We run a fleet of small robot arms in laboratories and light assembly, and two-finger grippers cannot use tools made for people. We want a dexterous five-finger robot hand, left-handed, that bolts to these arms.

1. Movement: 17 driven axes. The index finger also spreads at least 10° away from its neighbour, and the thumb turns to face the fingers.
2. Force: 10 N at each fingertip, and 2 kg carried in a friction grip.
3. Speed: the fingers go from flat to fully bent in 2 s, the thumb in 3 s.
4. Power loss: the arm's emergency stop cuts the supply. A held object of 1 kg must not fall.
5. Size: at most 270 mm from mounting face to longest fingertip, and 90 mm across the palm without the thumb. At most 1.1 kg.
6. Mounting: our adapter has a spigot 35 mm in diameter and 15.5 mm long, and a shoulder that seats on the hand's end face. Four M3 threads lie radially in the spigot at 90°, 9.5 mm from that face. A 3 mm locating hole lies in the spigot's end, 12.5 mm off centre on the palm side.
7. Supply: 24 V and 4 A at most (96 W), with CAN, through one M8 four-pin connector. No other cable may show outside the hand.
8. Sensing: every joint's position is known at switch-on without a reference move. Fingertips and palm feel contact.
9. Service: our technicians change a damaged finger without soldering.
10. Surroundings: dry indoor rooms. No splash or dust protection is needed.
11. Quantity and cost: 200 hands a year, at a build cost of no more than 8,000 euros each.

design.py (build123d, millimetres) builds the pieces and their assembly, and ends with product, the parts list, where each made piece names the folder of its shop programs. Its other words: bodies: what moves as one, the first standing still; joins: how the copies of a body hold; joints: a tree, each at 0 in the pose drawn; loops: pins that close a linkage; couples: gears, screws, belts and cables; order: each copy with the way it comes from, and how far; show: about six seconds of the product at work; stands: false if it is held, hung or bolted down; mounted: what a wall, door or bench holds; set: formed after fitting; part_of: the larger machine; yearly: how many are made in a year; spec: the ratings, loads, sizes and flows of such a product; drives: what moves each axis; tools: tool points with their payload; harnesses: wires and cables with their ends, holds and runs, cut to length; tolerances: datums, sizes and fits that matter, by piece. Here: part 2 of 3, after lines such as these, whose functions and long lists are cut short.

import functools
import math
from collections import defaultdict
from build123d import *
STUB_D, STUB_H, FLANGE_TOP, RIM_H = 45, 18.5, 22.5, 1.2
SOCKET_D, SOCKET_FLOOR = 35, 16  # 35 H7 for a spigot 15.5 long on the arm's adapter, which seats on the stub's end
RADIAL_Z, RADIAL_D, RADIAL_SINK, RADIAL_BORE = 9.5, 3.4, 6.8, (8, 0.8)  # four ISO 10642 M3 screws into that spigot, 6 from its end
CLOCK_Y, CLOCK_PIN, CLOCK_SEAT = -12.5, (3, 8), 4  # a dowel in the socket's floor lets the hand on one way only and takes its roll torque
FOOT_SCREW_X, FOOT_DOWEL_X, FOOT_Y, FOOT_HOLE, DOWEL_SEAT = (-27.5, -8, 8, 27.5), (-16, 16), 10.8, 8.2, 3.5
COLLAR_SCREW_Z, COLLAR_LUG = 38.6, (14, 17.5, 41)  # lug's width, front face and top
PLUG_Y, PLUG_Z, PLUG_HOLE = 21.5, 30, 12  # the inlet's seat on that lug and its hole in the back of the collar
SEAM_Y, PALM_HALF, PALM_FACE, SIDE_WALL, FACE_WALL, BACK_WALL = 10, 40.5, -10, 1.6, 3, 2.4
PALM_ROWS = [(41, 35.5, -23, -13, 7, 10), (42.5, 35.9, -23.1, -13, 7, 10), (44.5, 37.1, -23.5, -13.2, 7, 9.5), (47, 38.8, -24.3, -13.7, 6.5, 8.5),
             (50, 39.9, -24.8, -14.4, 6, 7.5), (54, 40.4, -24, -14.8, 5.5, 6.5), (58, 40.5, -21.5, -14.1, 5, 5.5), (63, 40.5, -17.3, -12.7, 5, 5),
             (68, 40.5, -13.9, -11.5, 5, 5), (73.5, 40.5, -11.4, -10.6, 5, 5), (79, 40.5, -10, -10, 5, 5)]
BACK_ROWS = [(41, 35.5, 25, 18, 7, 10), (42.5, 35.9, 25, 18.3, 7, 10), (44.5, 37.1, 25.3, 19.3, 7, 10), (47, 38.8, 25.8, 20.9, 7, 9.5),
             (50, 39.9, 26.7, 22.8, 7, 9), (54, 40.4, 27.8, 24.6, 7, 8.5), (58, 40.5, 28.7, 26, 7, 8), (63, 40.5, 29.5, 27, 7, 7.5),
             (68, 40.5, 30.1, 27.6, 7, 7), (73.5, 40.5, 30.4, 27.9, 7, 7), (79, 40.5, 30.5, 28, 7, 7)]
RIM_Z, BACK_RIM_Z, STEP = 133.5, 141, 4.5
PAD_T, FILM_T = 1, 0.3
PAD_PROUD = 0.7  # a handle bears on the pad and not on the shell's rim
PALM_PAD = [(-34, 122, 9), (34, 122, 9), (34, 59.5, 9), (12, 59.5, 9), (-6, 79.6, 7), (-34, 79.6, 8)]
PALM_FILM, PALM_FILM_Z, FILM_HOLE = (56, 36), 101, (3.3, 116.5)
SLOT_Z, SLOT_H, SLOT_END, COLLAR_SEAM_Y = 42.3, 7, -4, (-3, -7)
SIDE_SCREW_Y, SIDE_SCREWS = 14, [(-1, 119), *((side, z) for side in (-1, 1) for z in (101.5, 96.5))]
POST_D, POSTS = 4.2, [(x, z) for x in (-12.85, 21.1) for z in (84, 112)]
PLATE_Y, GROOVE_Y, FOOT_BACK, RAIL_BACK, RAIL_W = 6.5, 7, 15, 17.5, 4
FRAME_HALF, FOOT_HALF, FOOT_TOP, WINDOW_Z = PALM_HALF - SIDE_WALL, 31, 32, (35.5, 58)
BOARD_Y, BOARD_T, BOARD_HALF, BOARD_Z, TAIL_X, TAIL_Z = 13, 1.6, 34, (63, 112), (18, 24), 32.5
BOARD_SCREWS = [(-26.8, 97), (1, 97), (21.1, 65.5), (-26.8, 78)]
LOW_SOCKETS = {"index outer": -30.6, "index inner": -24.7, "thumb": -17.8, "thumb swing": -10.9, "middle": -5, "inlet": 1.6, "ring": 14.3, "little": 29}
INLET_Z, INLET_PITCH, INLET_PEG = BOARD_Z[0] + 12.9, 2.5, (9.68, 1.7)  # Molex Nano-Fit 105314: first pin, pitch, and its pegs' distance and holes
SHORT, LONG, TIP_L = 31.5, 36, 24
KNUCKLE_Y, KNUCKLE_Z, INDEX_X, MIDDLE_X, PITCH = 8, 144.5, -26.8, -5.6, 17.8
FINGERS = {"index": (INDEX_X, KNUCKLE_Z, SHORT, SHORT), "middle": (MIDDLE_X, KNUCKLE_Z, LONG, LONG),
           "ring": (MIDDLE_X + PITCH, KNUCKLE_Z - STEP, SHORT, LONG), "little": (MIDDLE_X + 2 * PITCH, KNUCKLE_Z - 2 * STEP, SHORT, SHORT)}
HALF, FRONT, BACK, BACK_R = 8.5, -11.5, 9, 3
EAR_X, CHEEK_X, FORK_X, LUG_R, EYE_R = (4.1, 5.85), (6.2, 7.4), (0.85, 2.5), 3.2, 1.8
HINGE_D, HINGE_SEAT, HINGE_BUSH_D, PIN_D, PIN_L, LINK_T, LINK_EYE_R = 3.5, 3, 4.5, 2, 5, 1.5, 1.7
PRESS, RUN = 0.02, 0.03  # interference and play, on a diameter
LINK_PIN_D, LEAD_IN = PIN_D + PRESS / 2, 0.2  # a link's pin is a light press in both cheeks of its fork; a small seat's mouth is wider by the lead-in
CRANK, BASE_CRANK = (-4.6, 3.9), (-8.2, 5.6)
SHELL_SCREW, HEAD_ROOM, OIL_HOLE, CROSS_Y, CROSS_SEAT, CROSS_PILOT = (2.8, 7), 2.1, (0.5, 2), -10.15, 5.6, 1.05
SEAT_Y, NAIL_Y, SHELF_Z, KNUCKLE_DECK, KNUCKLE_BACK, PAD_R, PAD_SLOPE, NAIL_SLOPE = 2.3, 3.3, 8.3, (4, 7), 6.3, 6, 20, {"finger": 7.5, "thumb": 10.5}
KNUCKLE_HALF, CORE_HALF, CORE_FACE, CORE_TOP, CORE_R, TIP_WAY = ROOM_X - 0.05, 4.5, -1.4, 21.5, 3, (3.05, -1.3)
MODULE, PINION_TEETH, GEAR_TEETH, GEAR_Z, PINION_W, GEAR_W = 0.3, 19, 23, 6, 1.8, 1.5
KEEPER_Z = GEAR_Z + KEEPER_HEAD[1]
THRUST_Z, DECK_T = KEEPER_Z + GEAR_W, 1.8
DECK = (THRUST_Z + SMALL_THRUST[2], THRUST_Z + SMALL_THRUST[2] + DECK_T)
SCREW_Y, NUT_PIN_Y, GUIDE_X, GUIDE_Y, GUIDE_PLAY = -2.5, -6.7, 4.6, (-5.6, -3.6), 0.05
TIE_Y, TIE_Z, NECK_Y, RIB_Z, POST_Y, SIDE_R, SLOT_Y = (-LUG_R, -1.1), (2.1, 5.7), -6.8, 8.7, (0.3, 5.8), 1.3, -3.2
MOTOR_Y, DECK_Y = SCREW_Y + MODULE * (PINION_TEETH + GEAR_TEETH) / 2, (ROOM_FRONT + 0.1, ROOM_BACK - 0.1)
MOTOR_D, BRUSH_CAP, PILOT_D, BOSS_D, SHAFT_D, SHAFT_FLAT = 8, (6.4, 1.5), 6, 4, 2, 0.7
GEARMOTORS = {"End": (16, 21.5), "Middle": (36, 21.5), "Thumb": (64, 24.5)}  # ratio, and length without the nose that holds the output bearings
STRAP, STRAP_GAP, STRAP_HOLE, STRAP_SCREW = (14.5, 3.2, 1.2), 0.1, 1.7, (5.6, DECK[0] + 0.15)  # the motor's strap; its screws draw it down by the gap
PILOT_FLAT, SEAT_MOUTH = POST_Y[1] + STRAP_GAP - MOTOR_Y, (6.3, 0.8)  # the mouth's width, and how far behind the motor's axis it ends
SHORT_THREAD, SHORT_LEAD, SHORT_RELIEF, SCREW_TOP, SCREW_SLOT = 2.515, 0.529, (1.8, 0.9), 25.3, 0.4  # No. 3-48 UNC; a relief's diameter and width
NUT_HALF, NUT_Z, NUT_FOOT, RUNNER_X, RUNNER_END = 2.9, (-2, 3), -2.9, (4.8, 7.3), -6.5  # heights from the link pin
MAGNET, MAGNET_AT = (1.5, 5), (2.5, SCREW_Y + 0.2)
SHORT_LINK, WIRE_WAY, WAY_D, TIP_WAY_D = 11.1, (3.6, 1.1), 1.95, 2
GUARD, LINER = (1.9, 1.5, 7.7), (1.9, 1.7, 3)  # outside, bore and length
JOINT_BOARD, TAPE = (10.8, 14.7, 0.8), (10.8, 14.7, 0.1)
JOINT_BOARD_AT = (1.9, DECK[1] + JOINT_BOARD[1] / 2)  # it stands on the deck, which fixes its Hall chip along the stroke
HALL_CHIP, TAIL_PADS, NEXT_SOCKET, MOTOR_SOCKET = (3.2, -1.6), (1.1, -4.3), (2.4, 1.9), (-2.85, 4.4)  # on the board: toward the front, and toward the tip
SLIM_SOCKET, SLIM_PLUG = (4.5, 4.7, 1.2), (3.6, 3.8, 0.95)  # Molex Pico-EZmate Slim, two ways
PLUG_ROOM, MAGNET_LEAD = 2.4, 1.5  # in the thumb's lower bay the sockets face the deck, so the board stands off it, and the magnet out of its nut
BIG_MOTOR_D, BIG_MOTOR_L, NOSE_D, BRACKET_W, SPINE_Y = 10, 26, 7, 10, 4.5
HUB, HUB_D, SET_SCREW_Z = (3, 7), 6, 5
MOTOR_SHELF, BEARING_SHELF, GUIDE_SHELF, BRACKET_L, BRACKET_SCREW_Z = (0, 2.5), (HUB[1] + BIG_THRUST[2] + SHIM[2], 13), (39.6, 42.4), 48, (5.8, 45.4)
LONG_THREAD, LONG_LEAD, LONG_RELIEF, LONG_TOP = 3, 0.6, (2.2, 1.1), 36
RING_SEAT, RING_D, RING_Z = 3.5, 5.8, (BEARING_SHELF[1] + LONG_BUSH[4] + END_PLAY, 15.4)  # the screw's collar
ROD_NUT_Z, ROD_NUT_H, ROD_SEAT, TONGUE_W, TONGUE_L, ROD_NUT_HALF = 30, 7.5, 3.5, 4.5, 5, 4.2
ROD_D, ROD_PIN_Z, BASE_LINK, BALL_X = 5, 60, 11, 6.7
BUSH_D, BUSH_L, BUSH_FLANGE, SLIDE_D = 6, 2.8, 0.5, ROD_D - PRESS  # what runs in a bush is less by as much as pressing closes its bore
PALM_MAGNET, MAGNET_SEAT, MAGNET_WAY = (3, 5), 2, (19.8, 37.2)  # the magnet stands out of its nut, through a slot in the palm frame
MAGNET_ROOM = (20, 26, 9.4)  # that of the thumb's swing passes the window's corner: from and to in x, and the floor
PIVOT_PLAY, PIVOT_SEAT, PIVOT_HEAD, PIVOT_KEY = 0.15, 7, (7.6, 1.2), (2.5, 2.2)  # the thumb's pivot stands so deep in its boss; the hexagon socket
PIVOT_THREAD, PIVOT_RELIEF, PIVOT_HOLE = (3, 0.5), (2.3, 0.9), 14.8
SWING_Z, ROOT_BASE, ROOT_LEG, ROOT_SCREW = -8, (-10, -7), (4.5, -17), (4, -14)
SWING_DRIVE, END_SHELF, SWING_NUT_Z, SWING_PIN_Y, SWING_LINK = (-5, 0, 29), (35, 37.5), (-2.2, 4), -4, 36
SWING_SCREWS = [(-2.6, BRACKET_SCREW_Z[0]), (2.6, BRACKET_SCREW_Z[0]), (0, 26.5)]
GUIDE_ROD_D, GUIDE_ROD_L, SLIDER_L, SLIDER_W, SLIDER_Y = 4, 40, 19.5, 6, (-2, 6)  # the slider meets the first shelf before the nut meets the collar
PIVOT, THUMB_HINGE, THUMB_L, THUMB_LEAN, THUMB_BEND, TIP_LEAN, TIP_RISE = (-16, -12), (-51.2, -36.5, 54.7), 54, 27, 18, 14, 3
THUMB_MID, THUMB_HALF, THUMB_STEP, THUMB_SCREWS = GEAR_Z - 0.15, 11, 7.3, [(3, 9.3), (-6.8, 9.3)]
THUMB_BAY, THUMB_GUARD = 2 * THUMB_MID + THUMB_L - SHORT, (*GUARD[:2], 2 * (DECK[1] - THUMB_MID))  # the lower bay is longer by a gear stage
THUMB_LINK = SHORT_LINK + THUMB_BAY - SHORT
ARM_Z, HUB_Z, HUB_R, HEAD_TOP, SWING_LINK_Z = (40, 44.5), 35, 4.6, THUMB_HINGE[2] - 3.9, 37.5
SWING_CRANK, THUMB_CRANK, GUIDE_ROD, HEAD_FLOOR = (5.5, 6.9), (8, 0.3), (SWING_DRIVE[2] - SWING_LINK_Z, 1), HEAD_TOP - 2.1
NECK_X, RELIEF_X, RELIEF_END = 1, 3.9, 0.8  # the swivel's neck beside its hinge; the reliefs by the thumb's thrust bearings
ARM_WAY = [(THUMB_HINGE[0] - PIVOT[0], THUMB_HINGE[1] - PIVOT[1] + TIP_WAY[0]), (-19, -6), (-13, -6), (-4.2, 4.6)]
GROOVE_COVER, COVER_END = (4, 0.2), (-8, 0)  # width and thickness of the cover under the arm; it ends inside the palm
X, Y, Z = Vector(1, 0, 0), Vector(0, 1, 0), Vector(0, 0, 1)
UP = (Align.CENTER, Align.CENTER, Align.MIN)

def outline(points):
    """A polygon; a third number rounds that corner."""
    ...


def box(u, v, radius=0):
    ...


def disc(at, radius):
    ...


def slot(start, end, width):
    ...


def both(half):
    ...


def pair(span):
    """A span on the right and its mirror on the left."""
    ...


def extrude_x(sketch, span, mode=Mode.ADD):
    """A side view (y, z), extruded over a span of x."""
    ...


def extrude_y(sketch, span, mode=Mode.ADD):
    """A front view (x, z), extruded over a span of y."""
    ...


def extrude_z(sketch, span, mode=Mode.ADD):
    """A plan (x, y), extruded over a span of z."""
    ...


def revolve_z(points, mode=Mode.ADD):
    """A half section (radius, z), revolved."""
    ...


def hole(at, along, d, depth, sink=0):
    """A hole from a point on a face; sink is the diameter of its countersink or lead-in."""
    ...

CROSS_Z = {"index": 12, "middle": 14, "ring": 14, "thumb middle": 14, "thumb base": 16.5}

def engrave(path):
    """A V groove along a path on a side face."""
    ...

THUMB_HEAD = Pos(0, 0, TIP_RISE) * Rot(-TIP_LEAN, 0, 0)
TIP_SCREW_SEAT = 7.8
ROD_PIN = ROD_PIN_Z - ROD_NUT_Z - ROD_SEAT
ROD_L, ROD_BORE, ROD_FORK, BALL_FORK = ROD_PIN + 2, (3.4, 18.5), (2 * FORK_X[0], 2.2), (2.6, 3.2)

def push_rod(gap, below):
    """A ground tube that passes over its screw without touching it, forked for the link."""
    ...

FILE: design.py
def make_push_rod():
    return push_rod(*ROD_FORK)


def make_index_push_rod():
    return push_rod(*BALL_FORK)


PIVOT_BOSS_Y = KNUCKLE_Y + 2 + BUSH_FLANGE + 0.05
PIVOTS = {"index": (RAIL_BACK - PIVOT_BOSS_Y + 2 * BUSH_FLANGE + PIVOT_PLAY, 4), "thumb": (ARM_Z[1] - HUB_Z + 2 * BUSH_FLANGE + PIVOT_PLAY + PIVOT_SEAT, 6)}  # journal and thread


def pivot(length, tail):
    """A shoulder screw, tightened with 1 N m and thread lock: the journal's end stops it, and its length leaves the end play."""
    r, neck, slide, head, top = PIVOT_THREAD[0] / 2, PIVOT_RELIEF[0] / 2, SLIDE_D / 2, PIVOT_HEAD[0] / 2, PIVOT_HEAD[1]
    tip, relief = -length - tail, -length - PIVOT_RELIEF[1]
    with BuildPart() as pin:
        revolve_z([(0, tip), (r - 0.3, tip), (r, tip + 0.3), (r, relief), (neck, relief), (neck, -length), (slide - 0.15, -length), (slide, 0.55 - length), (slide, 0),
                   (head, 0), (head, top - 0.3), (head - 0.3, top), (0, top)])
        with BuildSketch(Plane.XY.offset(top)):
            RegularPolygon(PIVOT_KEY[0] / 2, 6, major_radius=False)
        extrude(amount=-PIVOT_KEY[1], mode=Mode.SUBTRACT)
        hole((0, 0, top - PIVOT_KEY[1]), -Z, PIVOT_KEY[0] - 0.05, 0.4)  # room for the broach's chips
    return pin.part


def make_index_pivot():
    return pivot(*PIVOTS["index"])


def make_thumb_pivot():
    return pivot(*PIVOTS["thumb"])


def arm_way(end=ARM_WAY[-1]):
    with BuildLine() as way:
        FilletPolyline([*ARM_WAY[:-1], end], radius=5)
    return way.wire()


def make_groove_cover():
    """It is glued under the thumb's arm and hides the wires in the groove there."""
    width, thick = GROOVE_COVER
    with BuildPart() as cover:
        with BuildSketch(Plane.XY.offset(ARM_Z[0] - thick)):
            SlotArc(arm_way(COVER_END), width)
        extrude(amount=thick, dir=Z)
    return cover.part


def make_thumb_swivel():
    """Hub and crank lie in the palm; the arm comes out through the slot and carries the thumb's base hinge. Its wires lie in a groove underneath."""
    x, y, z = THUMB_HINGE[0] - PIVOT[0], THUMB_HINGE[1] - PIVOT[1], THUMB_HINGE[2]
    pin = (x + THUMB_CRANK[0], z + THUMB_CRANK[1])
    with BuildPart() as swivel:
        extrude_z(outline([(1.5, 4), (-4.5, 8.8, 2.5), (-13.5, -1.5, 6), (-21, -1.5, 6), (x - LUG_R, y + EAR_X[1]), (x - LUG_R, y + NECK_X), (x + 7.7, y + NECK_X), (x + 7.7, y + 6.2, 2.5), (-17, -10.5, 6),
                           (-11, -10.5, 6), (2, -4)]), ARM_Z)
        extrude_z(disc((0, 0), HUB_R), (HUB_Z, ARM_Z[1]))
        for near, far in pair(FORK_X):
            extrude_z(slot((0, 0), SWING_CRANK, 4.2), (SWING_LINK_Z + near, SWING_LINK_Z + far))
        extrude_z(box((x - LUG_R, x + 7.7), (y + NECK_X, y + EAR_X[1])), (ARM_Z[0], HEAD_TOP))
        extrude_z(box((x - LUG_R, x + 7.7), (y - EAR_X[1], y + EAR_X[1])), (HEAD_TOP - 2.8, HEAD_TOP))
        for near, far in pair(EAR_X):
            extrude_y(outline([(x - LUG_R, HEAD_TOP), (x + LUG_R, HEAD_TOP), (x + LUG_R, z + LUG_R, 2), (x - LUG_R, z + LUG_R, 3.1)]), (y + near, y + far))
        for near, far in pair(FORK_X):
            extrude_y(outline([(x + 4.5, HEAD_TOP), (x + 7.7, HEAD_TOP), (pin[0] + EYE_R, z - 1.5, 2), (pin[0] + EYE_R, pin[1] + EYE_R, 1.7), (x + 5.6, pin[1] + EYE_R), (x + 4.5, pin[1] + 0.7)]), (y + near, y + far))
        extrude_z(box((x - 2 * LUG_R, x + 2.2), (y - EAR_X[0], y + EAR_X[0]), 2.1), (HEAD_FLOOR, HEAD_TOP), Mode.SUBTRACT)  # room for the motor's end
        for side in (-1, 1):
            hole((x, y + side * EAR_X[1], z), -side * Y, HINGE_SEAT, EAR_X[1], HINGE_SEAT + LEAD_IN)
        extrude_y(disc(pin, PIN_D / 2), (y - HALF, y + HALF), Mode.SUBTRACT)
        hole((0, 0, ARM_Z[1]), -Z, BUSH_D, 10, BUSH_D + 0.6)
        hole((0, 0, HUB_Z), Z, BUSH_D, 1, BUSH_D + 0.6)
        hole((*SWING_CRANK, HUB_Z), Z, PIN_D, PIN_L)
        with BuildSketch(Plane.XY.offset(ARM_Z[0])):
            SlotArc(arm_way(), 2.7)
        extrude(amount=2.4, dir=Z, mode=Mode.SUBTRACT)
        for end, top in ((ARM_WAY[0], HEAD_TOP), (ARM_WAY[-1], ARM_Z[1])):
            extrude_z(disc(end, WAY_D / 2), (ARM_Z[0], top), Mode.SUBTRACT)
    return swivel.part


# ---------------------------------------------------------------- palm
def palm_section(z, half, crown, corner, along, across, seam=SEAM_Y):
    """Half of the palm's section, from the seam: flat sides, round corners and a crowned face."""
    way = math.copysign(1, corner - SEAM_Y)
    sharp = Vector(half, corner, z)
    side, face = sharp - Y * way * along, Vector(half - across, corner + (crown - corner) * 2 * across / (half + across), z)
    round_off = [side, side + (sharp - side) * 0.55, face + (sharp - face) * 0.55, face]
    left, start = (lambda p: Vector(-p.X, p.Y, p.Z)), Vector(half, seam, z)
    return Face(Wire([Edge.make_line(start, side), Edge.make_bezier(*round_off), Edge.make_bezier(face, Vector(0, 2 * crown - face.Y, z), left(face)),
                      Edge.make_bezier(*map(left, round_off[::-1])), Edge.make_line(left(side), left(start)), Edge.make_line(left(start), start)]))


def inner_rows(rows, wall, gap=0):
    """The rows of the room inside; the side wall is thicker where it flares."""
    way = math.copysign(1, rows[0][2] - SEAM_Y)
    flare = [0, *((b[1] - a[1]) / (b[0] - a[0]) for a, b in zip(rows, rows[2:])), 0]
    return [(z, half - SIDE_WALL * math.hypot(1, f) - gap, crown - way * (wall + gap), corner - way * (wall + gap) * 0.9, max(along - 2.5 - gap, 4.4 - gap), max(across - 2, 4.4))
            if crown != corner else (z, half - SIDE_WALL, crown - way * wall, corner - way * wall, 4.4, 4.4) for (z, half, crown, corner, along, across), f in zip(rows, flare)]


def palm_skin(rows, past=0):
    """Collar, heel and the straight part above; a room runs past the seam and both ends."""
    seam = SEAM_Y - math.copysign(past, rows[0][2] - SEAM_Y)
    sections = [palm_section(*row, seam) for row in rows]
    with BuildPart() as skin:
        loft(sections)
        extrude(sections[0], rows[0][0] - FLANGE_TOP + past, dir=-Z)
        extrude(sections[-1], BACK_RIM_Z + 1 + past - rows[-1][0], dir=Z)
    return skin.part


@functools.cache
def pad_floor():
    return Pos(0, PAD_T, 0) * palm_skin(PALM_ROWS)


@functools.cache
def pad_recess():
    with BuildPart() as recess:
        extrude_y(outline(PALM_PAD), (-30, 0))
        add(pad_floor(), mode=Mode.SUBTRACT)
    return recess.part


def palm_film_outline(gap=0):
    return box(both(PALM_FILM[0] / 2 + gap), (PALM_FILM_Z - PALM_FILM[1] / 2 - gap, PALM_FILM_Z + PALM_FILM[1] / 2 + gap), 4)


def collar_seams():
    """Two upright seams in the collar's side, under the thumb's slot"""
    return [Edge.make_line((-PALM_ROWS[0][1], y, FLANGE_TOP - 1), (-PALM_ROWS[0][1], y, SLOT_Z - SLOT_H / 2 + 1)) for y in COLLAR_SEAM_Y]


def make_palm_shell():
    rim = [(-45, 0), (-45, RIM_Z), (1, RIM_Z, 3.5), (4.5, RIM_Z - STEP, 3.5), (18.7, RIM_Z - STEP, 3.5), (22.2, RIM_Z - 2 * STEP, 3.5), (45, RIM_Z - 2 * STEP), (45, 0)]
    with BuildPart() as shell:
        add(palm_skin(PALM_ROWS))
        add(pad_recess(), mode=Mode.SUBTRACT)
        add(palm_skin(inner_rows(PALM_ROWS, FACE_WALL), 1), mode=Mode.SUBTRACT)
        extrude_y(outline(rim), both(40), Mode.INTERSECT)
        extrude_y(slot((-50, SLOT_Z), (SLOT_END - SLOT_H / 2, SLOT_Z), SLOT_H), both(40), Mode.SUBTRACT)
        extrude_y(palm_film_outline(0.2), (PALM_FACE, PALM_FACE + PAD_T + FILM_T), Mode.SUBTRACT)
        for x, z in POSTS:
            extrude_y(disc((x, z), POST_D / 2), (PALM_FACE + FACE_WALL, PLATE_Y))
            hole((x, PLATE_Y, z), -Y, 2, 4)
        hole((FILM_HOLE[0], PALM_FACE, FILM_HOLE[1]), Y, 4.5, FACE_WALL)
        for seam in collar_seams():
            engrave(seam)
    return shell.part


def make_back_shell():
    rim = [(-45, 0), (-45, RIM_Z), (-38.5, RIM_Z, 3.2), (-34.5, BACK_RIM_Z, 5), (10, BACK_RIM_Z, 40), (34.5, BACK_RIM_Z - STEP, 5),
           (38.5, RIM_Z - 2 * STEP, 3.2), (45, RIM_Z - 2 * STEP), (45, 0)]
    with BuildPart() as shell:
        add(palm_skin(BACK_ROWS))
        add(palm_skin(inner_rows(BACK_ROWS, BACK_WALL), 1), mode=Mode.SUBTRACT)
        extrude_y(outline(rim), both(40), Mode.INTERSECT)
        for side, z in SIDE_SCREWS:
            hole((side * PALM_HALF, SIDE_SCREW_Y, z), -side * X, 1.8, 2, 3.1)
        hole((0, BACK_ROWS[0][2], COLLAR_SCREW_Z), -Y, 1.8, 3, 3.1)
        hole((0, BACK_ROWS[0][2] + 1, PLUG_Z), -Y, PLUG_HOLE, 5)
    return shell.part


def make_palm_pad():
    with BuildPart() as pad:
        add(pad_recess())
        add(Pos(0, -PAD_PROUD, 0) * palm_skin(PALM_ROWS), mode=Mode.INTERSECT)
    return pad.part


def make_palm_film():
    with BuildPart() as film:
        extrude_y(palm_film_outline(), (PALM_FACE + PAD_T, PALM_FACE + PAD_T + FILM_T))
    return film.part


def drive_height(knuckle_z):
    """Height of a long drive's motor face under a straight finger."""
    return knuckle_z + BASE_CRANK[1] - math.sqrt(BASE_LINK ** 2 - (KNUCKLE_Y + BASE_CRANK[0]) ** 2) - ROD_PIN_Z


LONG_DRIVES = {"index outer": (INDEX_X - BALL_X, drive_height(KNUCKLE_Z)), "index inner": (INDEX_X + BALL_X, drive_height(KNUCKLE_Z)),
               **{name: (x, drive_height(z)) for name, (x, z, *_) in FINGERS.items() if name != "index"}}
SWING_FIXINGS = [(SWING_DRIVE[0] + z, SWING_DRIVE[2] - x) for x, z in SWING_SCREWS]


def make_palm_frame():
    """A plate with side rails and a foot: the drives lie in grooves on its front, the root brackets stand at its top and the main board lies on its back"""
    seat, half, rail = KNUCKLE_Z + ROOT_BASE[0], FRAME_HALF, FRAME_HALF - RAIL_W
    edge = [(FOOT_HALF, FLANGE_TOP), (FOOT_HALF, 46, 4), (half, 59)]
    top = [(half, seat - 2 * STEP), (20.5, seat - 2 * STEP, 1.6), (20.5, seat - STEP), (2.5, seat - STEP, 1.6), (2.5, seat), (-14, seat), (-14, seat - 5, 1.6), (-half, seat - 5)]
    with BuildPart() as frame:
        extrude_y(outline(edge + top + [(-p[0], *p[1:]) for p in reversed(edge)]), (PLATE_Y, SEAM_Y))
        for side in (-1, 1):
            foot = [(5, FLANGE_TOP), *edge, (half, 92), (rail, 92), (rail, 60, 4), (FOOT_HALF - RAIL_W, 47), (FOOT_HALF - RAIL_W, FOOT_TOP, 2.1), (5, FOOT_TOP)]
            extrude_y(outline([(side * p[0], *p[1:]) for p in foot]), (SEAM_Y, FOOT_BACK))
            extrude_y(box(sorted((side * rail, side * half)), (92, 122 if side < 0 else 105)), (SEAM_Y, RAIL_BACK))
        extrude_y(box((INDEX_X - 4, INDEX_X + 4), (117, seat - 5), 1), (SEAM_Y, RAIL_BACK))
        extrude_y(box((INDEX_X - 4, INDEX_X + 4), (120, KNUCKLE_Z + SWING_Z)), (PIVOT_BOSS_Y, RAIL_BACK))
        extrude_y(disc((INDEX_X, KNUCKLE_Z + SWING_Z), 4.6), (PIVOT_BOSS_Y, RAIL_BACK))
        for at in BOARD_SCREWS:
            extrude_y(disc(at, 2.2), (SEAM_Y, BOARD_Y))
        window = [(FOOT_HALF - RAIL_W, WINDOW_Z[0], 3.2), (FOOT_HALF - RAIL_W, 47), (33.5, WINDOW_Z[1], 2.1)]
        extrude_y(outline(window + [(-p[0], *p[1:]) for p in reversed(window)]), both(20), Mode.SUBTRACT)
        groove = BRACKET_W / 2 + 0.03
        for x, z in LONG_DRIVES.values():
            extrude_y(box((x - groove if x > -30 else -45, x + groove), (z - 2, z + BRACKET_L + 1.7), 1.6), (0, GROOVE_Y), Mode.SUBTRACT)
            extrude_y(slot(*((max(x, -33.1), z + end) for end in MAGNET_WAY), 4.2), both(20), Mode.SUBTRACT)
            for height in BRACKET_SCREW_Z:
                hole((x, GROOVE_Y, z + height), Y, 2.2, 3)
                hole((x, SEAM_Y, z + height), Y, 4.2, 10)
        extrude_y(box((SWING_DRIVE[0] - 2, 45), (SWING_DRIVE[2] - groove, SWING_DRIVE[2] + groove), 1.6), (0, GROOVE_Y), Mode.SUBTRACT)
        extrude_y(slot(*((x, SWING_LINK_Z) for x in MAGNET_ROOM[:2]), 4.2), (0, MAGNET_ROOM[2]), Mode.SUBTRACT)
        for x, z in POSTS + SWING_FIXINGS:
            hole((x, SEAM_Y, z), -Y, 2.2, 4)
        hole((SWING_FIXINGS[-1][0], SEAM_Y, SWING_FIXINGS[-1][1]), Y, 4.2, 10)
        for x, z in BOARD_SCREWS + [(x + dx, z + ROOT_SCREW[1]) for x, z, *_ in list(FINGERS.values())[1:] for dx in both(ROOT_SCREW[0])]:
            hole((x, PLATE_Y, z), Y, 2, BOARD_Y - PLATE_Y)
        hole((FILM_HOLE[0], PLATE_Y, FILM_HOLE[1]), Y, 5, SEAM_Y - PLATE_Y)
        hole((INDEX_X, RAIL_BACK, KNUCKLE_Z + SWING_Z), -Y, BUSH_D, 8, BUSH_D + 0.6)
        hole((INDEX_X, PIVOT_BOSS_Y, KNUCKLE_Z + SWING_Z), Y, BUSH_D, 1, BUSH_D + 0.6)
        for side, z in SIDE_SCREWS:
            hole((side * half, SIDE_SCREW_Y, z), -side * X, 1.6, RAIL_W)
        for x in FOOT_SCREW_X:
            hole((x, FOOT_Y, FLANGE_TOP), Z, 3, FOOT_HOLE)
        for x in FOOT_DOWEL_X:
            hole((x, FOOT_Y, FLANGE_TOP), Z, PIN_D + 0.1, 3, PIN_D + 0.7)
    return frame.part


def make_main_board():
    """Its parts face the back shell; x runs toward the thumb."""
    with BuildPart() as board:
        extrude_z(outline([(BOARD_HALF, BOARD_Z[0], 1), (BOARD_HALF, BOARD_Z[1], 1), (-BOARD_HALF, BOARD_Z[1], 1), (-BOARD_HALF, BOARD_Z[0], 1), (-TAIL_X[1], BOARD_Z[0], 1),
                           (-TAIL_X[1], TAIL_Z, 1), (-TAIL_X[0], TAIL_Z, 1), (-TAIL_X[0], BOARD_Z[0], 1)]), (0, BOARD_T))
        for x, z in BOARD_SCREWS:
            hole((-x, z, 0), Z, 2.2, BOARD_T)
        for x in both(INLET_PITCH / 2):
            hole((x - LOW_SOCKETS["inlet"], INLET_Z - INLET_PEG[0], 0), Z, INLET_PEG[1], BOARD_T)
    return board.part


def collar_plan(gap=None):
    """The collar's outline, or that of its room less a gap."""
    halves = [rows[0] if gap is None else inner_rows(rows, wall, gap)[0] for rows, wall in ((PALM_ROWS, FACE_WALL), (BACK_ROWS, BACK_WALL))]
    with BuildSketch() as plan:
        add([palm_section(0, *row[1:]) for row in halves])
    return plan.sketch


BOSS_TOP, LUG_BACK = HUB_Z - BUSH_FLANGE, BACK_ROWS[0][2] - BACK_WALL - 0.05


def make_wrist():
    with BuildPart() as wrist:
        extrude_z(collar_plan(0.15), (FLANGE_TOP, FLANGE_TOP + RIM_H))  # a rim locates the shells
        extrude_z(collar_plan(1.3), (FLANGE_TOP, FLANGE_TOP + RIM_H), Mode.SUBTRACT)
        for gap in (box(both(40), (-8, FOOT_BACK + 0.5)), box(both(COLLAR_LUG[0]), (0, 30))):
            extrude_z(gap, (FLANGE_TOP, FLANGE_TOP + RIM_H), Mode.SUBTRACT)
        extrude_z(disc(PIVOT, 2 * HUB_R), (FLANGE_TOP, FLANGE_TOP + RIM_H), Mode.SUBTRACT)
        extrude_z(collar_plan(), (STUB_H, FLANGE_TOP))
        r, socket = STUB_D / 2, SOCKET_D / 2
        revolve_z([(0, SOCKET_FLOOR), (socket, SOCKET_FLOOR), (socket, 0.6), (socket + 0.6, 0), (r - 0.6, 0), (r, 0.6), (r, STUB_H), (0, STUB_H)])
        extrude_z(disc(PIVOT, HUB_R), (FLANGE_TOP, BOSS_TOP))
        lug = [(COLLAR_LUG[0] / 2, COLLAR_LUG[1], 0.8), (COLLAR_LUG[0] / 2, PLUG_Y + 0.3), (2, LUG_BACK)]
        extrude_z(outline(lug + [(-p[0], *p[1:]) for p in reversed(lug)]), (FLANGE_TOP, COLLAR_LUG[2]))
        hole((*PIVOT, BOSS_TOP), -Z, SLIDE_D + PRESS / 2, PIVOT_SEAT, ROD_D + 0.6)
        hole((*PIVOT, BOSS_TOP), -Z, PIVOT_THREAD[0], PIVOT_HOLE)
        hole((0, COLLAR_LUG[1], COLLAR_SCREW_Z), Y, 1.6, 6)
        hole((0, COLLAR_LUG[1], PLUG_Z), Y, 8, 6)  # M8 x 0.5 for the inlet
        hole((0, PLUG_Y, PLUG_Z), Y, PLUG_HOLE, 2)
        hole((0, CLOCK_Y, SOCKET_FLOOR), Z, CLOCK_PIN[0] - PRESS / 2, CLOCK_SEAT + 0.6, CLOCK_PIN[0] + 0.6)
        for way in (X, Y, -X, -Y):
            hole(way * r + Z * RADIAL_Z, -way, *RADIAL_BORE)
            hole(way * (r - RADIAL_BORE[1]) + Z * RADIAL_Z, -way, RADIAL_D, r - socket, RADIAL_SINK)
        for x in FOOT_SCREW_X:
            hole((x, FOOT_Y, SOCKET_FLOOR if abs(x) < r else STUB_H), Z, 3.4, 10, 6.8)
        for x in FOOT_DOWEL_X:
            hole((x, FOOT_Y, FLANGE_TOP), -Z, PIN_D, DOWEL_SEAT + 0.6)
    return wrist.part


# ---------------------------------------------------------------- bought pieces
def gearmotor(d, length, nose, cap=None):
    """Coreless motor and planetary stages in one sleeve; its face is at z = 0 and its shaft points up. nose: each step's diameter and where it ends."""
    r, starts = d / 2, [0, *(end for _, end in nose)]
    back = [(cap[0] / 2 - 0.3, -length), (cap[0] / 2, 0.3 - length), (cap[0] / 2, cap[1] - length)] if cap else []
    can = back[-1][1] if cap else -length
    with BuildPart() as case:
        revolve_z([(0, -length), *back, (r - 0.4, can), (r, can + 0.4), (r, -0.4), (r - 0.4, 0), *((step / 2, z) for (step, end), start in zip(nose, starts) for z in (start, end)),
                   (SHAFT_D / 2 + 0.025, starts[-1]), (SHAFT_D / 2 + 0.025, -0.4), (2.55, -0.4), (2.55, -1.5), (0, -1.5)])
        chamfer(case.faces().sort_by(Axis.Z)[-1].outer_wire().edges(), 0.2)
    return case.part


def output_shaft(length, flat):
    """The last planet carrier with its shaft."""
    r = SHAFT_D / 2
    with BuildPart() as shaft:
        revolve_z([(0, -1.45), (2.5, -1.45), (2.5, -0.45), (r, -0.45), (r, length - 0.2), (r - 0.2, length), (0, length)])
        extrude_z(box(both(2), (-2, -SHAFT_FLAT)), (length - flat, length), Mode.SUBTRACT)
    return shaft.part


def make_finger_gearmotor(kind):
    """Its pilot has a flat for the strap."""
    with BuildPart() as case:
        add(gearmotor(MOTOR_D, GEARMOTORS[kind][1], [(PILOT_D - PRESS, DECK_T - 0.1), (BOSS_D, DECK[1] - THRUST_Z - 0.3)], BRUSH_CAP))
        extrude_z(box((PILOT_FLAT, MOTOR_D), both(MOTOR_D)), (0, DECK_T), Mode.SUBTRACT)
    return case.part


def make_finger_gearmotor_shaft():
    return output_shaft(DECK[1] - GEAR_Z, PINION_W)


def make_palm_gearmotor():
    return gearmotor(BIG_MOTOR_D, BIG_MOTOR_L, [(NOSE_D, MOTOR_SHELF[1])])


def make_palm_gearmotor_shaft():
    return output_shaft(6.8, 3.5)


def make_thrust_washer(sizes, turning):
    """A thrust ball bearing stands on z = 0: its turning washer, or the cage and the standing washer above it."""
    bore, outside, height = sizes
    radii, span = ((bore / 2, outside / 2 - 0.1), (0, 0.3 * height)) if turning else ((bore / 2 + 0.1, outside / 2), (0.3 * height + 0.02, height))
    with BuildPart() as washer:
        revolve(Plane.XZ * box(radii, span), Axis.Z)
        chamfer(washer.edges().filter_by(GeomType.CIRCLE), 0.1)
    return washer.part


def make_tube(outside, bore, length):
    """A tube or shim ring that hangs from z = 0. A guard is stiff, and is bonded along the frame's wall to take the wires past the gears; a liner keeps them off a hole's edges"""
    with BuildPart() as tube:
        revolve_z([(bore / 2, 0), (bore / 2, -length), (outside / 2, -length), (outside / 2, 0)])
    return tube.part


def make_dowel(d, length):
    with BuildPart() as pin:
        Cylinder(d / 2, length, align=UP)
        chamfer(pin.edges().filter_by(GeomType.CIRCLE), min(d / 10, length / 5))
    return pin.part


def make_screw(d, length, head_d, head_h, key):
    """A cap screw, or with no head height a countersunk one, or with no head a set screw."""
    r = d / 2
    head = [(r, 0), (head_d / 2, 0), (head_d / 2, head_h)] if head_h else [(r, r - head_d / 2), (head_d / 2, 0)] if head_d else [(r, 0)]
    with BuildPart() as screw:
        revolve_z([(0, -length), (0.76 * r, -length), (r, 0.24 * r - length), *head, (0, head_h)])
        with BuildSketch(Plane.XY.offset(head_h)):
            RegularPolygon(key / 2, 6, major_radius=False)
        extrude(amount=-0.55 * (head_h or 0.8 * d), mode=Mode.SUBTRACT)
    return screw.part


def make_shell_screw():
    """M1.6 x 4 with the small countersunk head of JCIS 10-70, 2.8 across and 0.8 high."""
    with BuildPart() as screw:
        revolve_z([(0, -4), (0.6, -4), (0.8, -3.8), (0.8, -0.8), (1.4, -0.2), (1.4, 0), (0, 0)])
        wing = outline([(-0.85, 0), (-0.3, -0.7), (0.3, -0.7), (0.85, 0)])
        extrude_x(wing, both(0.2), Mode.SUBTRACT)
        extrude_y(wing, both(0.2), Mode.SUBTRACT)
    return screw.part


def make_strap_screw():
    """M1.6 x 4 with the small pan head of JCIS 10-70, 2.4 across and 0.5 high."""
    with BuildPart() as screw:
        revolve_z([(0, -4), (0.6, -4), (0.8, -3.8), (0.8, 0), (1.2, 0), (1.2, 0.5, 0.3), (0, 0.5)])
        wing = outline([(-0.75, 0.5), (-0.25, -0.2), (0.25, -0.2), (0.75, 0.5)])
        extrude_x(wing, both(0.2), Mode.SUBTRACT)
        extrude_y(wing, both(0.2), Mode.SUBTRACT)
    return screw.part


def make_ball_link():
    """Two crossed eyes: the lower one on a pin along y, the upper one on a pin along x."""
    with BuildPart() as bar:
        extrude_z(disc((0, 0), 0.9), (2.4, BASE_LINK - 2.4))
        for plane in (Plane.XZ, Plane((0, 0, BASE_LINK), z_dir=X)):
            with Locations(plane):
                Cylinder(2.7, 1.4)
        with Locations((0, 0, 0), (0, 0, BASE_LINK)):
            Sphere(1.92, rotation=(0, 0, 45), mode=Mode.SUBTRACT)
    return bar.part


def make_link_ball():
    with BuildPart() as ball:
        Sphere(1.9)
        Box(4, 4, 2.5, mode=Mode.INTERSECT)
        Hole(PIN_D / 2)
    return ball.part


def make_motor_socket():
    """A tray on the joint board; the wires leave toward +y."""
    with BuildPart() as tray:
        Box(*SLIM_SOCKET, align=UP)
        add(make_motor_plug(), mode=Mode.SUBTRACT)
        extrude_z(box(both(1.3), (0, SLIM_SOCKET[1])), (SLIM_SOCKET[2] - SLIM_PLUG[2], SLIM_SOCKET[2]), Mode.SUBTRACT)
    return tray.part


def make_motor_plug():
    with BuildPart() as housing:
        with Locations((0, 0, SLIM_SOCKET[2] - SLIM_PLUG[2])):
            Box(*SLIM_PLUG, align=UP)
    return housing.part


def make_inlet():
    """M8 four-pin panel plug to IEC 61076-2-104; its shoulder is at z = 0."""
    with BuildPart() as inlet:
        revolve_z([(0, 4), (4, 4), (4, -11), (2.9, -11), (2.9, -3.5), (0, -3.5)])
        with BuildSketch():
            RegularPolygon(5, 6, major_radius=False)
        extrude(amount=-3)
        with Locations([(side * x, y, -9) for side in (-1, 1) for x, y in ((1.7, -0.5), (1.1, 1.45))]):
            Cylinder(0.5, 6, align=UP)
    return inlet.part


# ---------------------------------------------------------------- where the copies stand, how they move, and their order
places, bodies = defaultdict(list), defaultdict(list, palm=[])
joins, joints, loops, couples, drives, tools, loads = [], [], [], [], [], [], []
stations = {}  # for the wiring: each drive's or tip's place and its copies


def copy(piece, body, place):
    places[piece].append(place)
    bodies[body].append(f"{piece}-{len(places[piece])}")
    return bodies[body][-1]


def facing(at, way):
    return Plane(at, z_dir=way).location


def point(frame, at):
    return [round(v, 3) for v in (frame * Pos(*at)).position]


def heading(frame, way):
    return [round(v, 5) for v in (frame * Pos(*way)).position - frame.position]


def put(names, frame, way, travel):
    return {"put": [names] if isinstance(names, str) else list(names), "from": heading(frame, way), "travel": travel}


def joint(name, kind, on, moves, frame, at, axis, **more):
    joints.append({"name": name, "type": kind, "on": on, "moves": moves, "at": point(frame, at), "axis": heading(frame, axis), **more})


def bent(at, angle):
    """A point (y, z) of a segment that is bent by that angle."""
    return tuple(Vector(0, *at).rotate(Axis.X, angle))[1:]


def link_place(start, end, normal):
    return Plane(start, x_dir=Vector(end) - Vector(start), z_dir=normal).location


def pin_place(middle, way):
    return facing(Vector(middle) - way * PIN_L / 2, way)


def screw_bearings(size, seat, body, spindle, frame, y, thrust_z, top):
    """The thrust bearing's two parts below a deck or shelf, and the bush in it."""
    thrust = [copy(f"{size} thrust bearing", body, frame * Pos(0, y, thrust_z)), copy(f"{size} thrust washer", spindle, frame * Pos(0, y, thrust_z))]
    bush = copy(f"{size} screw bush", body, frame * facing((0, y, top), -Z))
    joins.append([bush, seat, "press"])
    return thrust, bush

def short_drive(name, body, moved, carrier, frame, crank, link_piece, link_length, kind, rating, guard, down=False):
    """Gearmotor, spur pair, screw, nut, link and joint board in one drive bay.
    Gives the groups built aside, the steps in the bay, the board's steps, the motor's, which wait until the next hinge is pinned, and the pin for the crank."""
    bay = frame * Pos(0, 0, 2 * THUMB_MID) * Rot(0, 180, 0) if down else frame
    height = (lambda z: 2 * THUMB_MID - z) if down else (lambda z: z)
    nut_pin = (0, NUT_PIN_Y, height(crank[1] - math.sqrt(link_length ** 2 - (crank[0] - NUT_PIN_Y) ** 2)))
    crank_pin = (0, crank[0], height(crank[1]))
    rotor, spindle, slider, rod = (f"{name} {part}" for part in ("rotor", "screw", "nut", "link"))
    seat = bay * Pos(0, MOTOR_Y, DECK[1]) * Rot(180, 0, -90)
    motor, shaft = copy(f"{kind} gearmotor", body, seat), copy(f"{kind} gearmotor shaft", rotor, seat)
    strap = copy("Motor strap", body, bay * Plane((0, POST_Y[1] + STRAP_GAP, STRAP_SCREW[1]), x_dir=X, z_dir=Y).location)
    fixings = [copy("Strap screw", body, bay * facing((x, POST_Y[1] + STRAP_GAP + STRAP[2], STRAP_SCREW[1]), Y)) for x in both(STRAP_SCREW[0])]
    pinion, gear = copy("Pinion", rotor, seat * Pos(0, 0, DECK[1] - GEAR_Z - PINION_W)), copy("Screw gear", spindle, bay * Pos(0, SCREW_Y, KEEPER_Z) * Rot(0, 0, 90))
    screw, keeper = copy("Short lead screw", spindle, bay * Pos(0, SCREW_Y, 0)), copy("Gear keeper, thread lock", spindle, bay * Pos(0, SCREW_Y, KEEPER_Z))
    thrust, bush = screw_bearings("Small", carrier, body, spindle, bay, SCREW_Y, THRUST_Z, DECK[1])
    nut = copy("Finger drive nut", slider, bay * Pos(0, 0, height(nut_pin[2])))
    magnet = copy("Finger encoder magnet", slider, frame * Pos(*MAGNET_AT, nut_pin[2] + (-NUT_Z[1] - MAGNET_LEAD if down else NUT_Z[0])))
    pin, far_pin = copy("Link pin", slider, frame * pin_place(nut_pin, X)), copy("Crank pin", moved, frame * pin_place(crank_pin, -X))  # the frame shuts the nut's pin in
    bar = copy(link_piece, rod, frame * link_place(nut_pin, crank_pin, -X if down else X))
    board_z = height(JOINT_BOARD_AT[1] + PLUG_ROOM * down)
    cheek = frame * Plane((CHEEK_X[0], JOINT_BOARD_AT[0], board_z), x_dir=-Y, z_dir=-X).location
    tape, board = copy("Board tape", body, cheek), copy("Joint board", body, cheek * Pos(0, 0, TAPE[2]))
    header, housing = (copy(piece, body, cheek * Pos(*MOTOR_SOCKET, TAPE[2] + JOINT_BOARD[2])) for piece in ("Motor socket", "Motor plug"))
    joins.extend([[header, board, "solder"], [pinion, shaft, "glue"], [pin, nut, "press"], [magnet, nut, "glue"], [tape, carrier, "glue"], [board, tape, "glue"]])
    joint(slider, "slide", body, slider, frame, nut_pin, -Z if down else Z)
    joint(rod, "hinge", slider, rod, frame, nut_pin, X)
    joint(spindle, "hinge", body, spindle, bay, (0, SCREW_Y, DECK[0]), Z)
    joint(rotor, "hinge", body, rotor, bay, (0, MOTOR_Y, DECK[1]), Z)
    loops.append({"between": [rod, moved], "at": point(frame, crank_pin), "axis": heading(frame, X)})
    couples.extend([{"follows": spindle, "drive": slider, "ratio": -360 / SHORT_LEAD, "between": [screw, nut]},
                    {"follows": rotor, "drive": spindle, "ratio": -GEAR_TEETH / PINION_TEETH, "between": [pinion, gear]}])
    drives.append({"joint": name, "by": [motor, shaft], **rating})
    stations[name] = dict(frame=frame, height=height, carrier=carrier, motor=motor, kind=kind, board=board, socket=header, plug=housing, cheek=cheek, board_z=board_z, guard=guard)
    aside = [{"group": slider, "steps": [{"put": [nut]}, put(magnet, frame, X, 8), put(bar, frame, -Y, 8), put(pin, frame, X, 12)]},
             {"group": f"{name} gearmotor", "steps": [{"put": [motor, shaft]}, put(pinion, bay, -Z, 4)]},
             {"group": f"{name} board", "steps": [{"put": [board]}, put(header, cheek, Z, 4), put(tape, cheek, -Z, 4)]},
             {"group": f"{name} gear", "steps": [{"put": [keeper]}, put(gear, bay, Z, 5), put(thrust, bay, Z, 5)]}]
    steps = [put(bush, bay, Z, 35), put(f"@{name} gear", bay, -Y if body == "thumb proximal" else Y, 16), put(screw, bay, Z, 36),
             put("@" + slider, bay, Z, 24)]  # the screw is turned to draw the nut on
    onto_cheek = lambda piece, lift: {"put": [piece], "path": [heading(frame, (-lift, 0, 0)), heading(frame, (0, 14, 0))]}
    return aside, steps, [onto_cheek(f"@{name} board", 0.2)], [onto_cheek(housing, 3), put(f"@{name} gearmotor", bay, Y, 14), put(strap, bay, Y, 6), put(fixings, bay, Y, 8)], far_pin


def wire_guard(piece, carrier, body, frame):
    guard = copy(piece, body, frame * Pos(*WIRE_WAY, DECK[1]))
    joins.append([guard, carrier, "glue"])
    return guard


def bushes(carrier, body, frame):
    """The two bushes of a hinge, pressed into its lugs from within."""
    steps = []
    for side in (-1, 1):
        bush = copy("Hinge bush", body, frame * facing((side * CHEEK_X[0], 0, 0), side * X))
        joins.append([bush, carrier, "press"])
        steps.append({"put": [bush], "path": [heading(frame, (-side * 3, 0, 0)), heading(frame, (0, 14, 0))]})
    return steps


def hinge_pins(carrier, body, frame, crank_pin=None):
    steps = []
    for side in (-1, 1):
        pin = copy("Hinge pin", body, frame * facing((side * EAR_X[1], 0, 0), side * X))
        joins.append([pin, carrier, "press"])
        steps.append(put(pin, frame, side * X, 5))
    if crank_pin:
        joins.append([crank_pin, carrier, "stake"])
        steps.append(put(crank_pin, frame, -X, 12))
    return steps


def shells(kind, body, frame, screws, cross_z=None):
    steps = []
    for side, hand in ((1, "right"), (-1, "left")):
        steps.append(put(copy(f"{kind} shell {hand}", body, frame), frame, side * X, 9))
        steps.append(put([copy("Shell screw", body, frame * facing((side * (HALF + 0.05), y, z), side * X)) for y, z in screws], frame, side * X, 7))
    if cross_z:
        steps.append(put(copy("Cross screw", body, frame * facing((-CROSS_SEAT, CROSS_Y, cross_z), -X)), frame, -X, 12))
    return steps


def fingertip(digit, piece, frame, head, crank_pin, motor):
    """Gives the steps that pin the knuckle on, fit the motor that bends it, and dress it."""
    body = f"{digit} tip"
    knuckle, tip = copy("Tip knuckle", body, frame), copy(piece, body, frame)
    film, pad = copy("Tip tactile sensor", body, frame * head), copy("Finger pad", body, frame * head)
    screw = copy("Shell screw", body, frame * facing((0, TIP_SCREW_SEAT + 0.05, sum(KNUCKLE_DECK) / 2), Y))
    liner = copy("Wire liner", body, frame * Pos(*TIP_WAY, KNUCKLE_DECK[1]))
    joins.extend([[film, tip, "glue"], [pad, tip, "glue"], [liner, knuckle, "glue"]])  # all silicone is primed and bonded with silicone adhesive
    tools.append({"on": pad, "at": point(frame * head, (0, -4.4, 16)), "payload_kg": 0.4})  # five tips share a grasp of 2 kg
    loads.append({"on": tip, "newtons": 10, "way": heading(frame * head, Y), "at": point(frame * head, (0, CORE_FACE, 16))})
    stations[body] = dict(frame=frame, head=head, carrier=knuckle, film=film)
    return [put(knuckle, frame, Z, 10), put(liner, frame, Z, 6), *hinge_pins(knuckle, body, frame, crank_pin), *motor, put(tip, frame, Z, 15), put(screw, frame, Y, 8),
            put(film, frame * head, -Y, 12), put(pad, frame * head, -Y, 15)]


# The drives, with a friction of 0.15 in thread and guides, 0.8 for two gear stages, 0.73 for three and 0.95 for a spur pair
# Motor 8 x 16: 12 V, 24000 rpm, 4.6 mN m/A, 28 ohm; its bridge stops at 0.32 A = 1.43 mN m, and at 0.35 A for the ring finger's middle joint, which then has 162 N. The short screw and its nut take 0.32 N mm for each N.
#   End joints, 16:1:      21 N mm,  66 N on 6.0 mm = 0.40 N m, 114 deg/s; 10 N on a tip takes 40 N
#   Middle joints, 36:1:   47 N mm, 148 N on 6.0 mm = 0.89 N m,  51 deg/s; 10 N on the middle finger's tip takes 103 N
#   Thumb base, 64:1:      77 N mm, 240 N on 8.0 mm = 1.92 N m,  20 deg/s; 10 N on the thumb's tip takes 145 N
# Motor 10 x 20: 12 V, 25000 rpm, 4.5 mN m/A, 12 ohm. The long screw takes 0.33 N mm for each N, and 0.37 with the swing's slider.
#   Index finger's two rods, 16:1, 0.81 A: 46 N mm, 140 N each on 9.9 mm = 1.39 N m, 101 deg/s
#   Other finger bases, 25:1, 0.81 A: 72 N mm, 219 N on 9.9 mm = 2.17 N m, 64 deg/s; 10 N on the middle finger's tip takes 109 N
#   Thumb swing, 16:1, 0.92 A:   52 N mm, 140 N on 8.8 mm = 1.23 N m, 111 deg/s; 10 N on the open thumb's tip takes 110 N
def rating(peak, speed):
    """Torque at mid-stroke, to which the controller holds the current while a joint moves, and speed without load. At full bend a finger's cranks have 0.6 of their arm.
    Once the tips press and the motors hardly turn, the controller allows the full current limits above.
    The motors carry the torque only while they close, for a second or two: the screws hold."""
    return {"rated": round(0.6 * peak, 2), "peak": peak, "speed": speed}


def segment(body, name, moved, frame, length, reach, kind, rated):
    """A frame with its drive, which bends the next joint. Gives the frame, the pin for the crank and the motor's steps."""
    size = "Short" if length == SHORT else "Long"
    carrier = copy(f"{size} finger frame", body, frame)
    guard = wire_guard("Wire guard", carrier, body, frame)
    joint(name, "hinge", body, moved, frame, (0, 0, length), X, range=[0, reach])
    aside, steps, board, motor, pin = short_drive(name, body, moved, carrier, frame, (CRANK[0], length + CRANK[1]), f"{size} link", SHORT_LINK + length - SHORT, kind, rated, guard)
    groups.extend([*aside, {"group": body, "steps": [{"put": [carrier]}, *steps, put(guard, frame, Z, 36), *board, *bushes(carrier, body, frame * Pos(0, 0, length))]}])
    return carrier, pin, motor


def long_drive(name, frame, bracket_piece, nut_piece, nut_z, magnet_at, screws):
    """Gearmotor, screw and nut in line on a bracket. Gives its copies, the steps that build it and those that fit it to the palm frame."""
    spindle, slider = f"{name} screw", f"{name} nut"
    bracket = copy(bracket_piece, "palm", frame)
    kind = "Base" if name in FINGERS else "Palm"  # the index finger's two drives share its load
    motor, shaft = copy(f"{kind} gearmotor", "palm", frame), copy(f"{kind} gearmotor shaft", spindle, frame)
    screw = copy("Long lead screw", spindle, frame)
    grub = copy("Set screw, thread lock", spindle, frame * facing((0, -2.7, SET_SCREW_Z), -Y))
    thrust, bush = screw_bearings("Large", bracket, "palm", spindle, frame, 0, HUB[1], BEARING_SHELF[1])
    collar, shim = copy("Screw collar", spindle, frame * Pos(0, 0, RING_Z[0])), copy("End play shim", "palm", frame * Pos(0, 0, BEARING_SHELF[0]))
    nut = copy(nut_piece, slider, frame * Pos(0, 0, nut_z))
    magnet = copy("Palm encoder magnet", slider, frame * facing(Vector(magnet_at) - Y * MAGNET_SEAT, Y))
    fixings = [copy("Frame screw, thread lock", "palm", frame * facing((x, SEAM_Y, z), Y)) for x, z in screws]
    joins.extend([[collar, screw, "press"], [magnet, nut, "glue"]])
    joint(slider, "slide", "palm", slider, frame, (0, 0, nut_z), Z)
    joint(spindle, "hinge", "palm", spindle, frame, (0, 0, BEARING_SHELF[0]), Z)
    couples.append({"follows": spindle, "drive": slider, "ratio": -360 / LONG_LEAD, "between": [screw, nut]})
    stations[name] = dict(frame=frame, motor=motor)
    build = [{"put": [bracket]}, {"put": [bush], "path": [heading(frame, (0, 0, 3)), heading(frame, (0, -10, 0))]}, put(shim, frame, -Y, 10), put(thrust, frame, -Y, 10),
             put(collar, frame, -Y, 10), put(nut, frame, -Y, 14), put(magnet, frame, Y, 8), put(screw, frame, -Z, 36),  # a forked anvil backs the collar while the hub is pressed
             put([motor, shaft], frame, -Z, 9), put(grub, frame, -Y, 5)]
    return dict(bracket=bracket, nut=nut, by=[motor, shaft]), build, [put(f"@{name} drive", frame, -Y, 30), put(fixings, frame, Y, 15)]


def rod_drive(name, rod_piece, turn):
    x, z = LONG_DRIVES[name]
    frame = Pos(x, 0, z)
    parts, build, fit = long_drive(name, frame, "Drive bracket", "Rod nut", ROD_NUT_Z, (0, GROOVE_Y - 0.2, ROD_NUT_Z + ROD_NUT_H / 2), [(0, z) for z in BRACKET_SCREW_Z])
    bush = copy("Rod bush", "palm", frame * facing((0, 0, GUIDE_SHELF[1]), -Z))
    rod_place = frame * Pos(0, 0, ROD_NUT_Z + ROD_SEAT) * Rot(0, 0, turn)
    way = -X if turn else X
    rod, pin = copy(rod_piece, f"{name} nut", rod_place), copy("Crank pin", f"{name} nut", rod_place * pin_place((0, 0, ROD_PIN), way))
    joins.extend([[bush, parts["bracket"], "press"], [rod, parts["nut"], "press"], [pin, rod, "stake"]])
    groups.append({"group": f"{name} drive", "steps": [*build, put(bush, frame, Z, 10), put(rod, frame, Z, 16)]})
    fit_drives.extend(fit)
    return parts["by"], put(pin, rod_place, way, 6), Vector(x, 0, z + ROD_PIN_Z)


def finger(name):
    x, z, near, far = FINGERS[name]
    base, proximal, middle = Pos(x, KNUCKLE_Y, z), f"{name} proximal", f"{name} middle"
    second, third, crank = base * Pos(0, 0, near), base * Pos(0, 0, near + far), Vector(x, KNUCKLE_Y + BASE_CRANK[0], z + BASE_CRANK[1])
    root_body = "index yoke" if name == "index" else "palm"
    if name == "index":
        joint("index swing", "hinge", "palm", root_body, base, (0, 0, SWING_Z), -Y, range=[-15, 15])  # past -4 only when bent out of the middle finger's way
    joint(f"{name} base", "hinge", root_body, proximal, base, (0, 0, 0), X, range=[0, 85])
    root = copy("Index yoke" if name == "index" else "Root bracket", root_body, base)
    first_frame, first_pin, first_motor = segment(proximal, f"{name} mid", middle, base, near, 85, "Middle", rating(0.65, 50))
    second_frame, second_pin, second_motor = segment(middle, f"{name} end", f"{name} tip", second, far, 80, "End", rating(0.3, 100))
    steps = [{"put": [root]}, *bushes(root, root_body, base), put("@" + proximal, base, Z, 10), *hinge_pins(first_frame, proximal, base),
             put("@" + middle, base, Z, 10), *hinge_pins(second_frame, middle, second, first_pin), *first_motor, *fingertip(name, "Finger tip", third, Pos(), second_pin, second_motor)]
    outside = []
    if name == "index":
        bar = copy("Ball bar", proximal, facing(crank - X * 8, X))
        joins.append([bar, first_frame, "press"])
        steps.append(put(bar, base, X, 18))
        pin = copy("Index pivot", root_body, facing((x, KNUCKLE_Y + 2 + PIVOTS["index"][0], z + SWING_Z), Y))
        fit = [put("@index finger", base, Z, 25), put(pin, base, Y, 14)]
        for side, rod, driven, other, rated in ((-1, "index outer", "index base", "index swing", rating(1, 100)), (1, "index inner", "index swing", "index base", rating(0.65, 60))):
            by, pin_step, foot = rod_drive(rod, "Index push rod", 90)
            head = crank + X * side * BALL_X
            eyes = copy("Ball link", f"{rod} link", Plane(foot, x_dir=X, z_dir=head - foot).location)
            low, high = copy("Link ball", f"{rod} nut", facing(foot, Y)), copy("Link ball", proximal, facing(head, X))
            joins.extend([[high, bar, "press"], [low, pin_step["put"][0], "press"]])  # the lower ball is a push fit, shut in by the rod's fork
            joint(f"{rod} link", "ball", f"{rod} nut", f"{rod} link", Pos(), foot, (head - foot).normalized())
            loops.append({"between": [f"{rod} link", proximal], "at": point(Pos(), head), "axis": [2, 0, 0], "type": "ball"})
            drives.append({"joint": driven, "by": by, "with": other, **rated})  # the two rods bend the finger together and swing it by their difference
            outside.append(put([eyes, low, high], base, side * X, 8))
            fit.append(pin_step)
    else:
        by, pin_step, foot = rod_drive(name, "Push rod", 0)
        bar, pin = copy("Base link", f"{name} link", link_place(foot, crank, X)), copy("Crank pin", proximal, pin_place(crank, X))
        joins.append([pin, first_frame, "stake"])
        joint(f"{name} link", "hinge", f"{name} nut", f"{name} link", Pos(), foot, X)
        loops.append({"between": [f"{name} link", proximal], "at": point(Pos(), crank), "axis": [2, 0, 0]})
        drives.append({"joint": f"{name} base", "by": by, **rating(1, 64)})
        steps += [put(bar, base, -Y, 8), put(pin, base, X, 12)]
        fixings = [copy("Frame screw, thread lock", "palm", base * facing((dx, ROOT_LEG[0], ROOT_SCREW[1]), Y)) for dx in both(ROOT_SCREW[0])]
        fit = [put(f"@{name} finger", base, Z, 125), put(fixings, base, Y, 12), pin_step]
    kind, cross_z = {"index": ("Index", "index"), "middle": ("Long proximal", "middle")}.get(name, ("Short proximal", "ring"))
    steps += shells(kind, proximal, base, [SHELL_SCREW], CROSS_Z[cross_z]) + shells("Short middle" if far == SHORT else "Long middle", middle, second, [SHELL_SCREW])
    groups.append({"group": f"{name} finger", "steps": steps + outside})
    stations[f"{name} root"] = dict(carrier=root)
    return fit


def thumb():
    base = Pos(THUMB_HINGE) * Rot(0, 0, 90) * Rot(-THUMB_LEAN, 0, 0)
    frame = base * Pos(0, 0, THUMB_L - SHORT)
    second = base * Pos(0, 0, THUMB_L) * Rot(THUMB_BEND, 0, 0)
    joint("thumb swing", "hinge", "palm", "thumb swivel", Pos(), (*PIVOT, ARM_Z[0]), Z, range=[0, 85])
    joint("thumb base", "hinge", "thumb swivel", "thumb proximal", base, (0, 0, 0), X, range=[0, 50])
    joint("thumb mid", "hinge", "thumb proximal", "thumb middle", second, (0, 0, 0), X, range=[-THUMB_BEND, 70 - THUMB_BEND])
    swivel, carrier = copy("Thumb swivel", "thumb swivel", Pos(*PIVOT)), copy("Thumb frame", "thumb proximal", frame)
    guard = wire_guard("Thumb wire guard", carrier, "thumb proximal", frame)
    y, z = bent(CRANK, THUMB_BEND)
    upper_aside, upper, upper_board, upper_motor, upper_pin = short_drive("thumb mid", "thumb proximal", "thumb middle", carrier, frame, (y, SHORT + z),
                                                                          "Short link", SHORT_LINK, "Middle", rating(0.6, 50), guard)
    y, z = bent((-THUMB_CRANK[0], THUMB_CRANK[1]), THUMB_LEAN)
    lower_aside, lower, lower_board, lower_motor, lower_pin = short_drive("thumb base", "thumb proximal", "thumb swivel", carrier, frame, (y, THUMB_BAY - z),
                                                                          "Thumb link", THUMB_LINK, "Thumb", rating(1.2, 20), guard, down=True)
    second_frame, second_pin, second_motor = segment("thumb middle", "thumb end", "thumb tip", second, SHORT, 75, "End", rating(0.3, 70))

    level = Pos(SWING_DRIVE) * Rot(0, 90, 0)
    crank = Vector(PIVOT[0] + SWING_CRANK[0], PIVOT[1] + SWING_CRANK[1], SWING_LINK_Z)
    foot = Vector(crank.X + math.sqrt(SWING_LINK ** 2 - (crank.Y - SWING_PIN_Y) ** 2), SWING_PIN_Y, SWING_LINK_Z)
    nut_z = foot.X - SWING_DRIVE[0]
    parts, build, fit = long_drive("thumb swing", level, "Swing bracket", "Swing nut", nut_z, (GUIDE_ROD[0], SLIDER_Y[1], nut_z), SWING_SCREWS)
    guide = copy("Guide rod", "palm", level * Pos(*GUIDE_ROD, END_SHELF[1] - GUIDE_ROD_L))
    liners = [copy("Wire liner", "thumb swivel", Pos(*PIVOT) * Pos(*at, z)) for at, z in ((ARM_WAY[-1], ARM_Z[1] + 1.4), (ARM_WAY[0], HEAD_FLOOR - LINER[2]), (ARM_WAY[0], HEAD_FLOOR))]
    cover = copy("Groove cover", "thumb swivel", Pos(*PIVOT))
    joins.extend([[guide, parts["bracket"], "press"], [cover, swivel, "glue"], *([tube, swivel, "glue"] for tube in liners)])
    bar = copy("Swing link", "thumb swing link", link_place(foot, crank, Z))
    nut_pin, crank_pin = (copy("Crank pin", on, pin_place(at, way)) for on, at, way in (("thumb swing nut", foot, Z), ("thumb swivel", crank, -Z)))
    hub = [copy("Rod bush", "thumb swivel", facing((*PIVOT, z), way)) for z, way in ((HUB_Z, Z), (ARM_Z[1], -Z))]
    pin = copy("Thumb pivot", "palm", Pos(*PIVOT, ARM_Z[1] + BUSH_FLANGE + PIVOT_PLAY))
    joins.extend([[nut_pin, parts["nut"], "stake"], [crank_pin, swivel, "stake"], *([bush, swivel, "press"] for bush in hub)])
    joint("thumb swing link", "hinge", "thumb swing nut", "thumb swing link", Pos(), foot, Z)
    loops.append({"between": ["thumb swing link", "thumb swivel"], "at": point(Pos(), crank), "axis": [0, 0, 1]})
    drives.append({"joint": "thumb swing", "by": parts["by"], **rating(1, 105)})
    groups.extend([{"group": "thumb swing drive", "steps": [*build, put(guide, level, -Z, 66)]}, *upper_aside, *lower_aside,
                   {"group": "thumb proximal", "steps": [{"put": [carrier]}, *upper, *lower, put(guard, frame, Z, 40), *lower_board, *upper_board,
                                                         *bushes(carrier, "thumb proximal", base), *bushes(carrier, "thumb proximal", frame * Pos(0, 0, SHORT))]},
                   {"group": "thumb", "steps": [{"put": [swivel]}, put(hub[0], Pos(), -Z, 5), put(hub[1], Pos(), Z, 16), put(bar, Pos(), X, 8), put(crank_pin, Pos(), -Z, 7),
                                                *(put(liner, Pos(), Z, 16) for liner in liners), put("@thumb proximal", base, Z, 15), *hinge_pins(swivel, "thumb swivel", base, lower_pin), *lower_motor, put(cover, Pos(), -Z, 8),
                                                put("@thumb middle", base, Z, 12), *hinge_pins(second_frame, "thumb middle", second, upper_pin), *upper_motor,
                                                *fingertip("thumb", "Thumb tip", second * Pos(0, 0, SHORT), THUMB_HEAD, second_pin, second_motor),
                                                *shells("Thumb base", "thumb proximal", frame, THUMB_SCREWS, CROSS_Z["thumb base"]),
                                                *shells("Thumb middle", "thumb middle", second, [SHELL_SCREW], CROSS_Z["thumb middle"]),
                                                put("@thumb swing drive", Pos(), Y, 30), put(nut_pin, Pos(), Z, 12)]}])  # both ends of the link are pinned on the bench
    return [put("@thumb", Pos(), -Y, 40), fit[-1], put(pin, Pos(), Z, 30)]  # the wrist, which would hide the drive's screws, comes before the last step
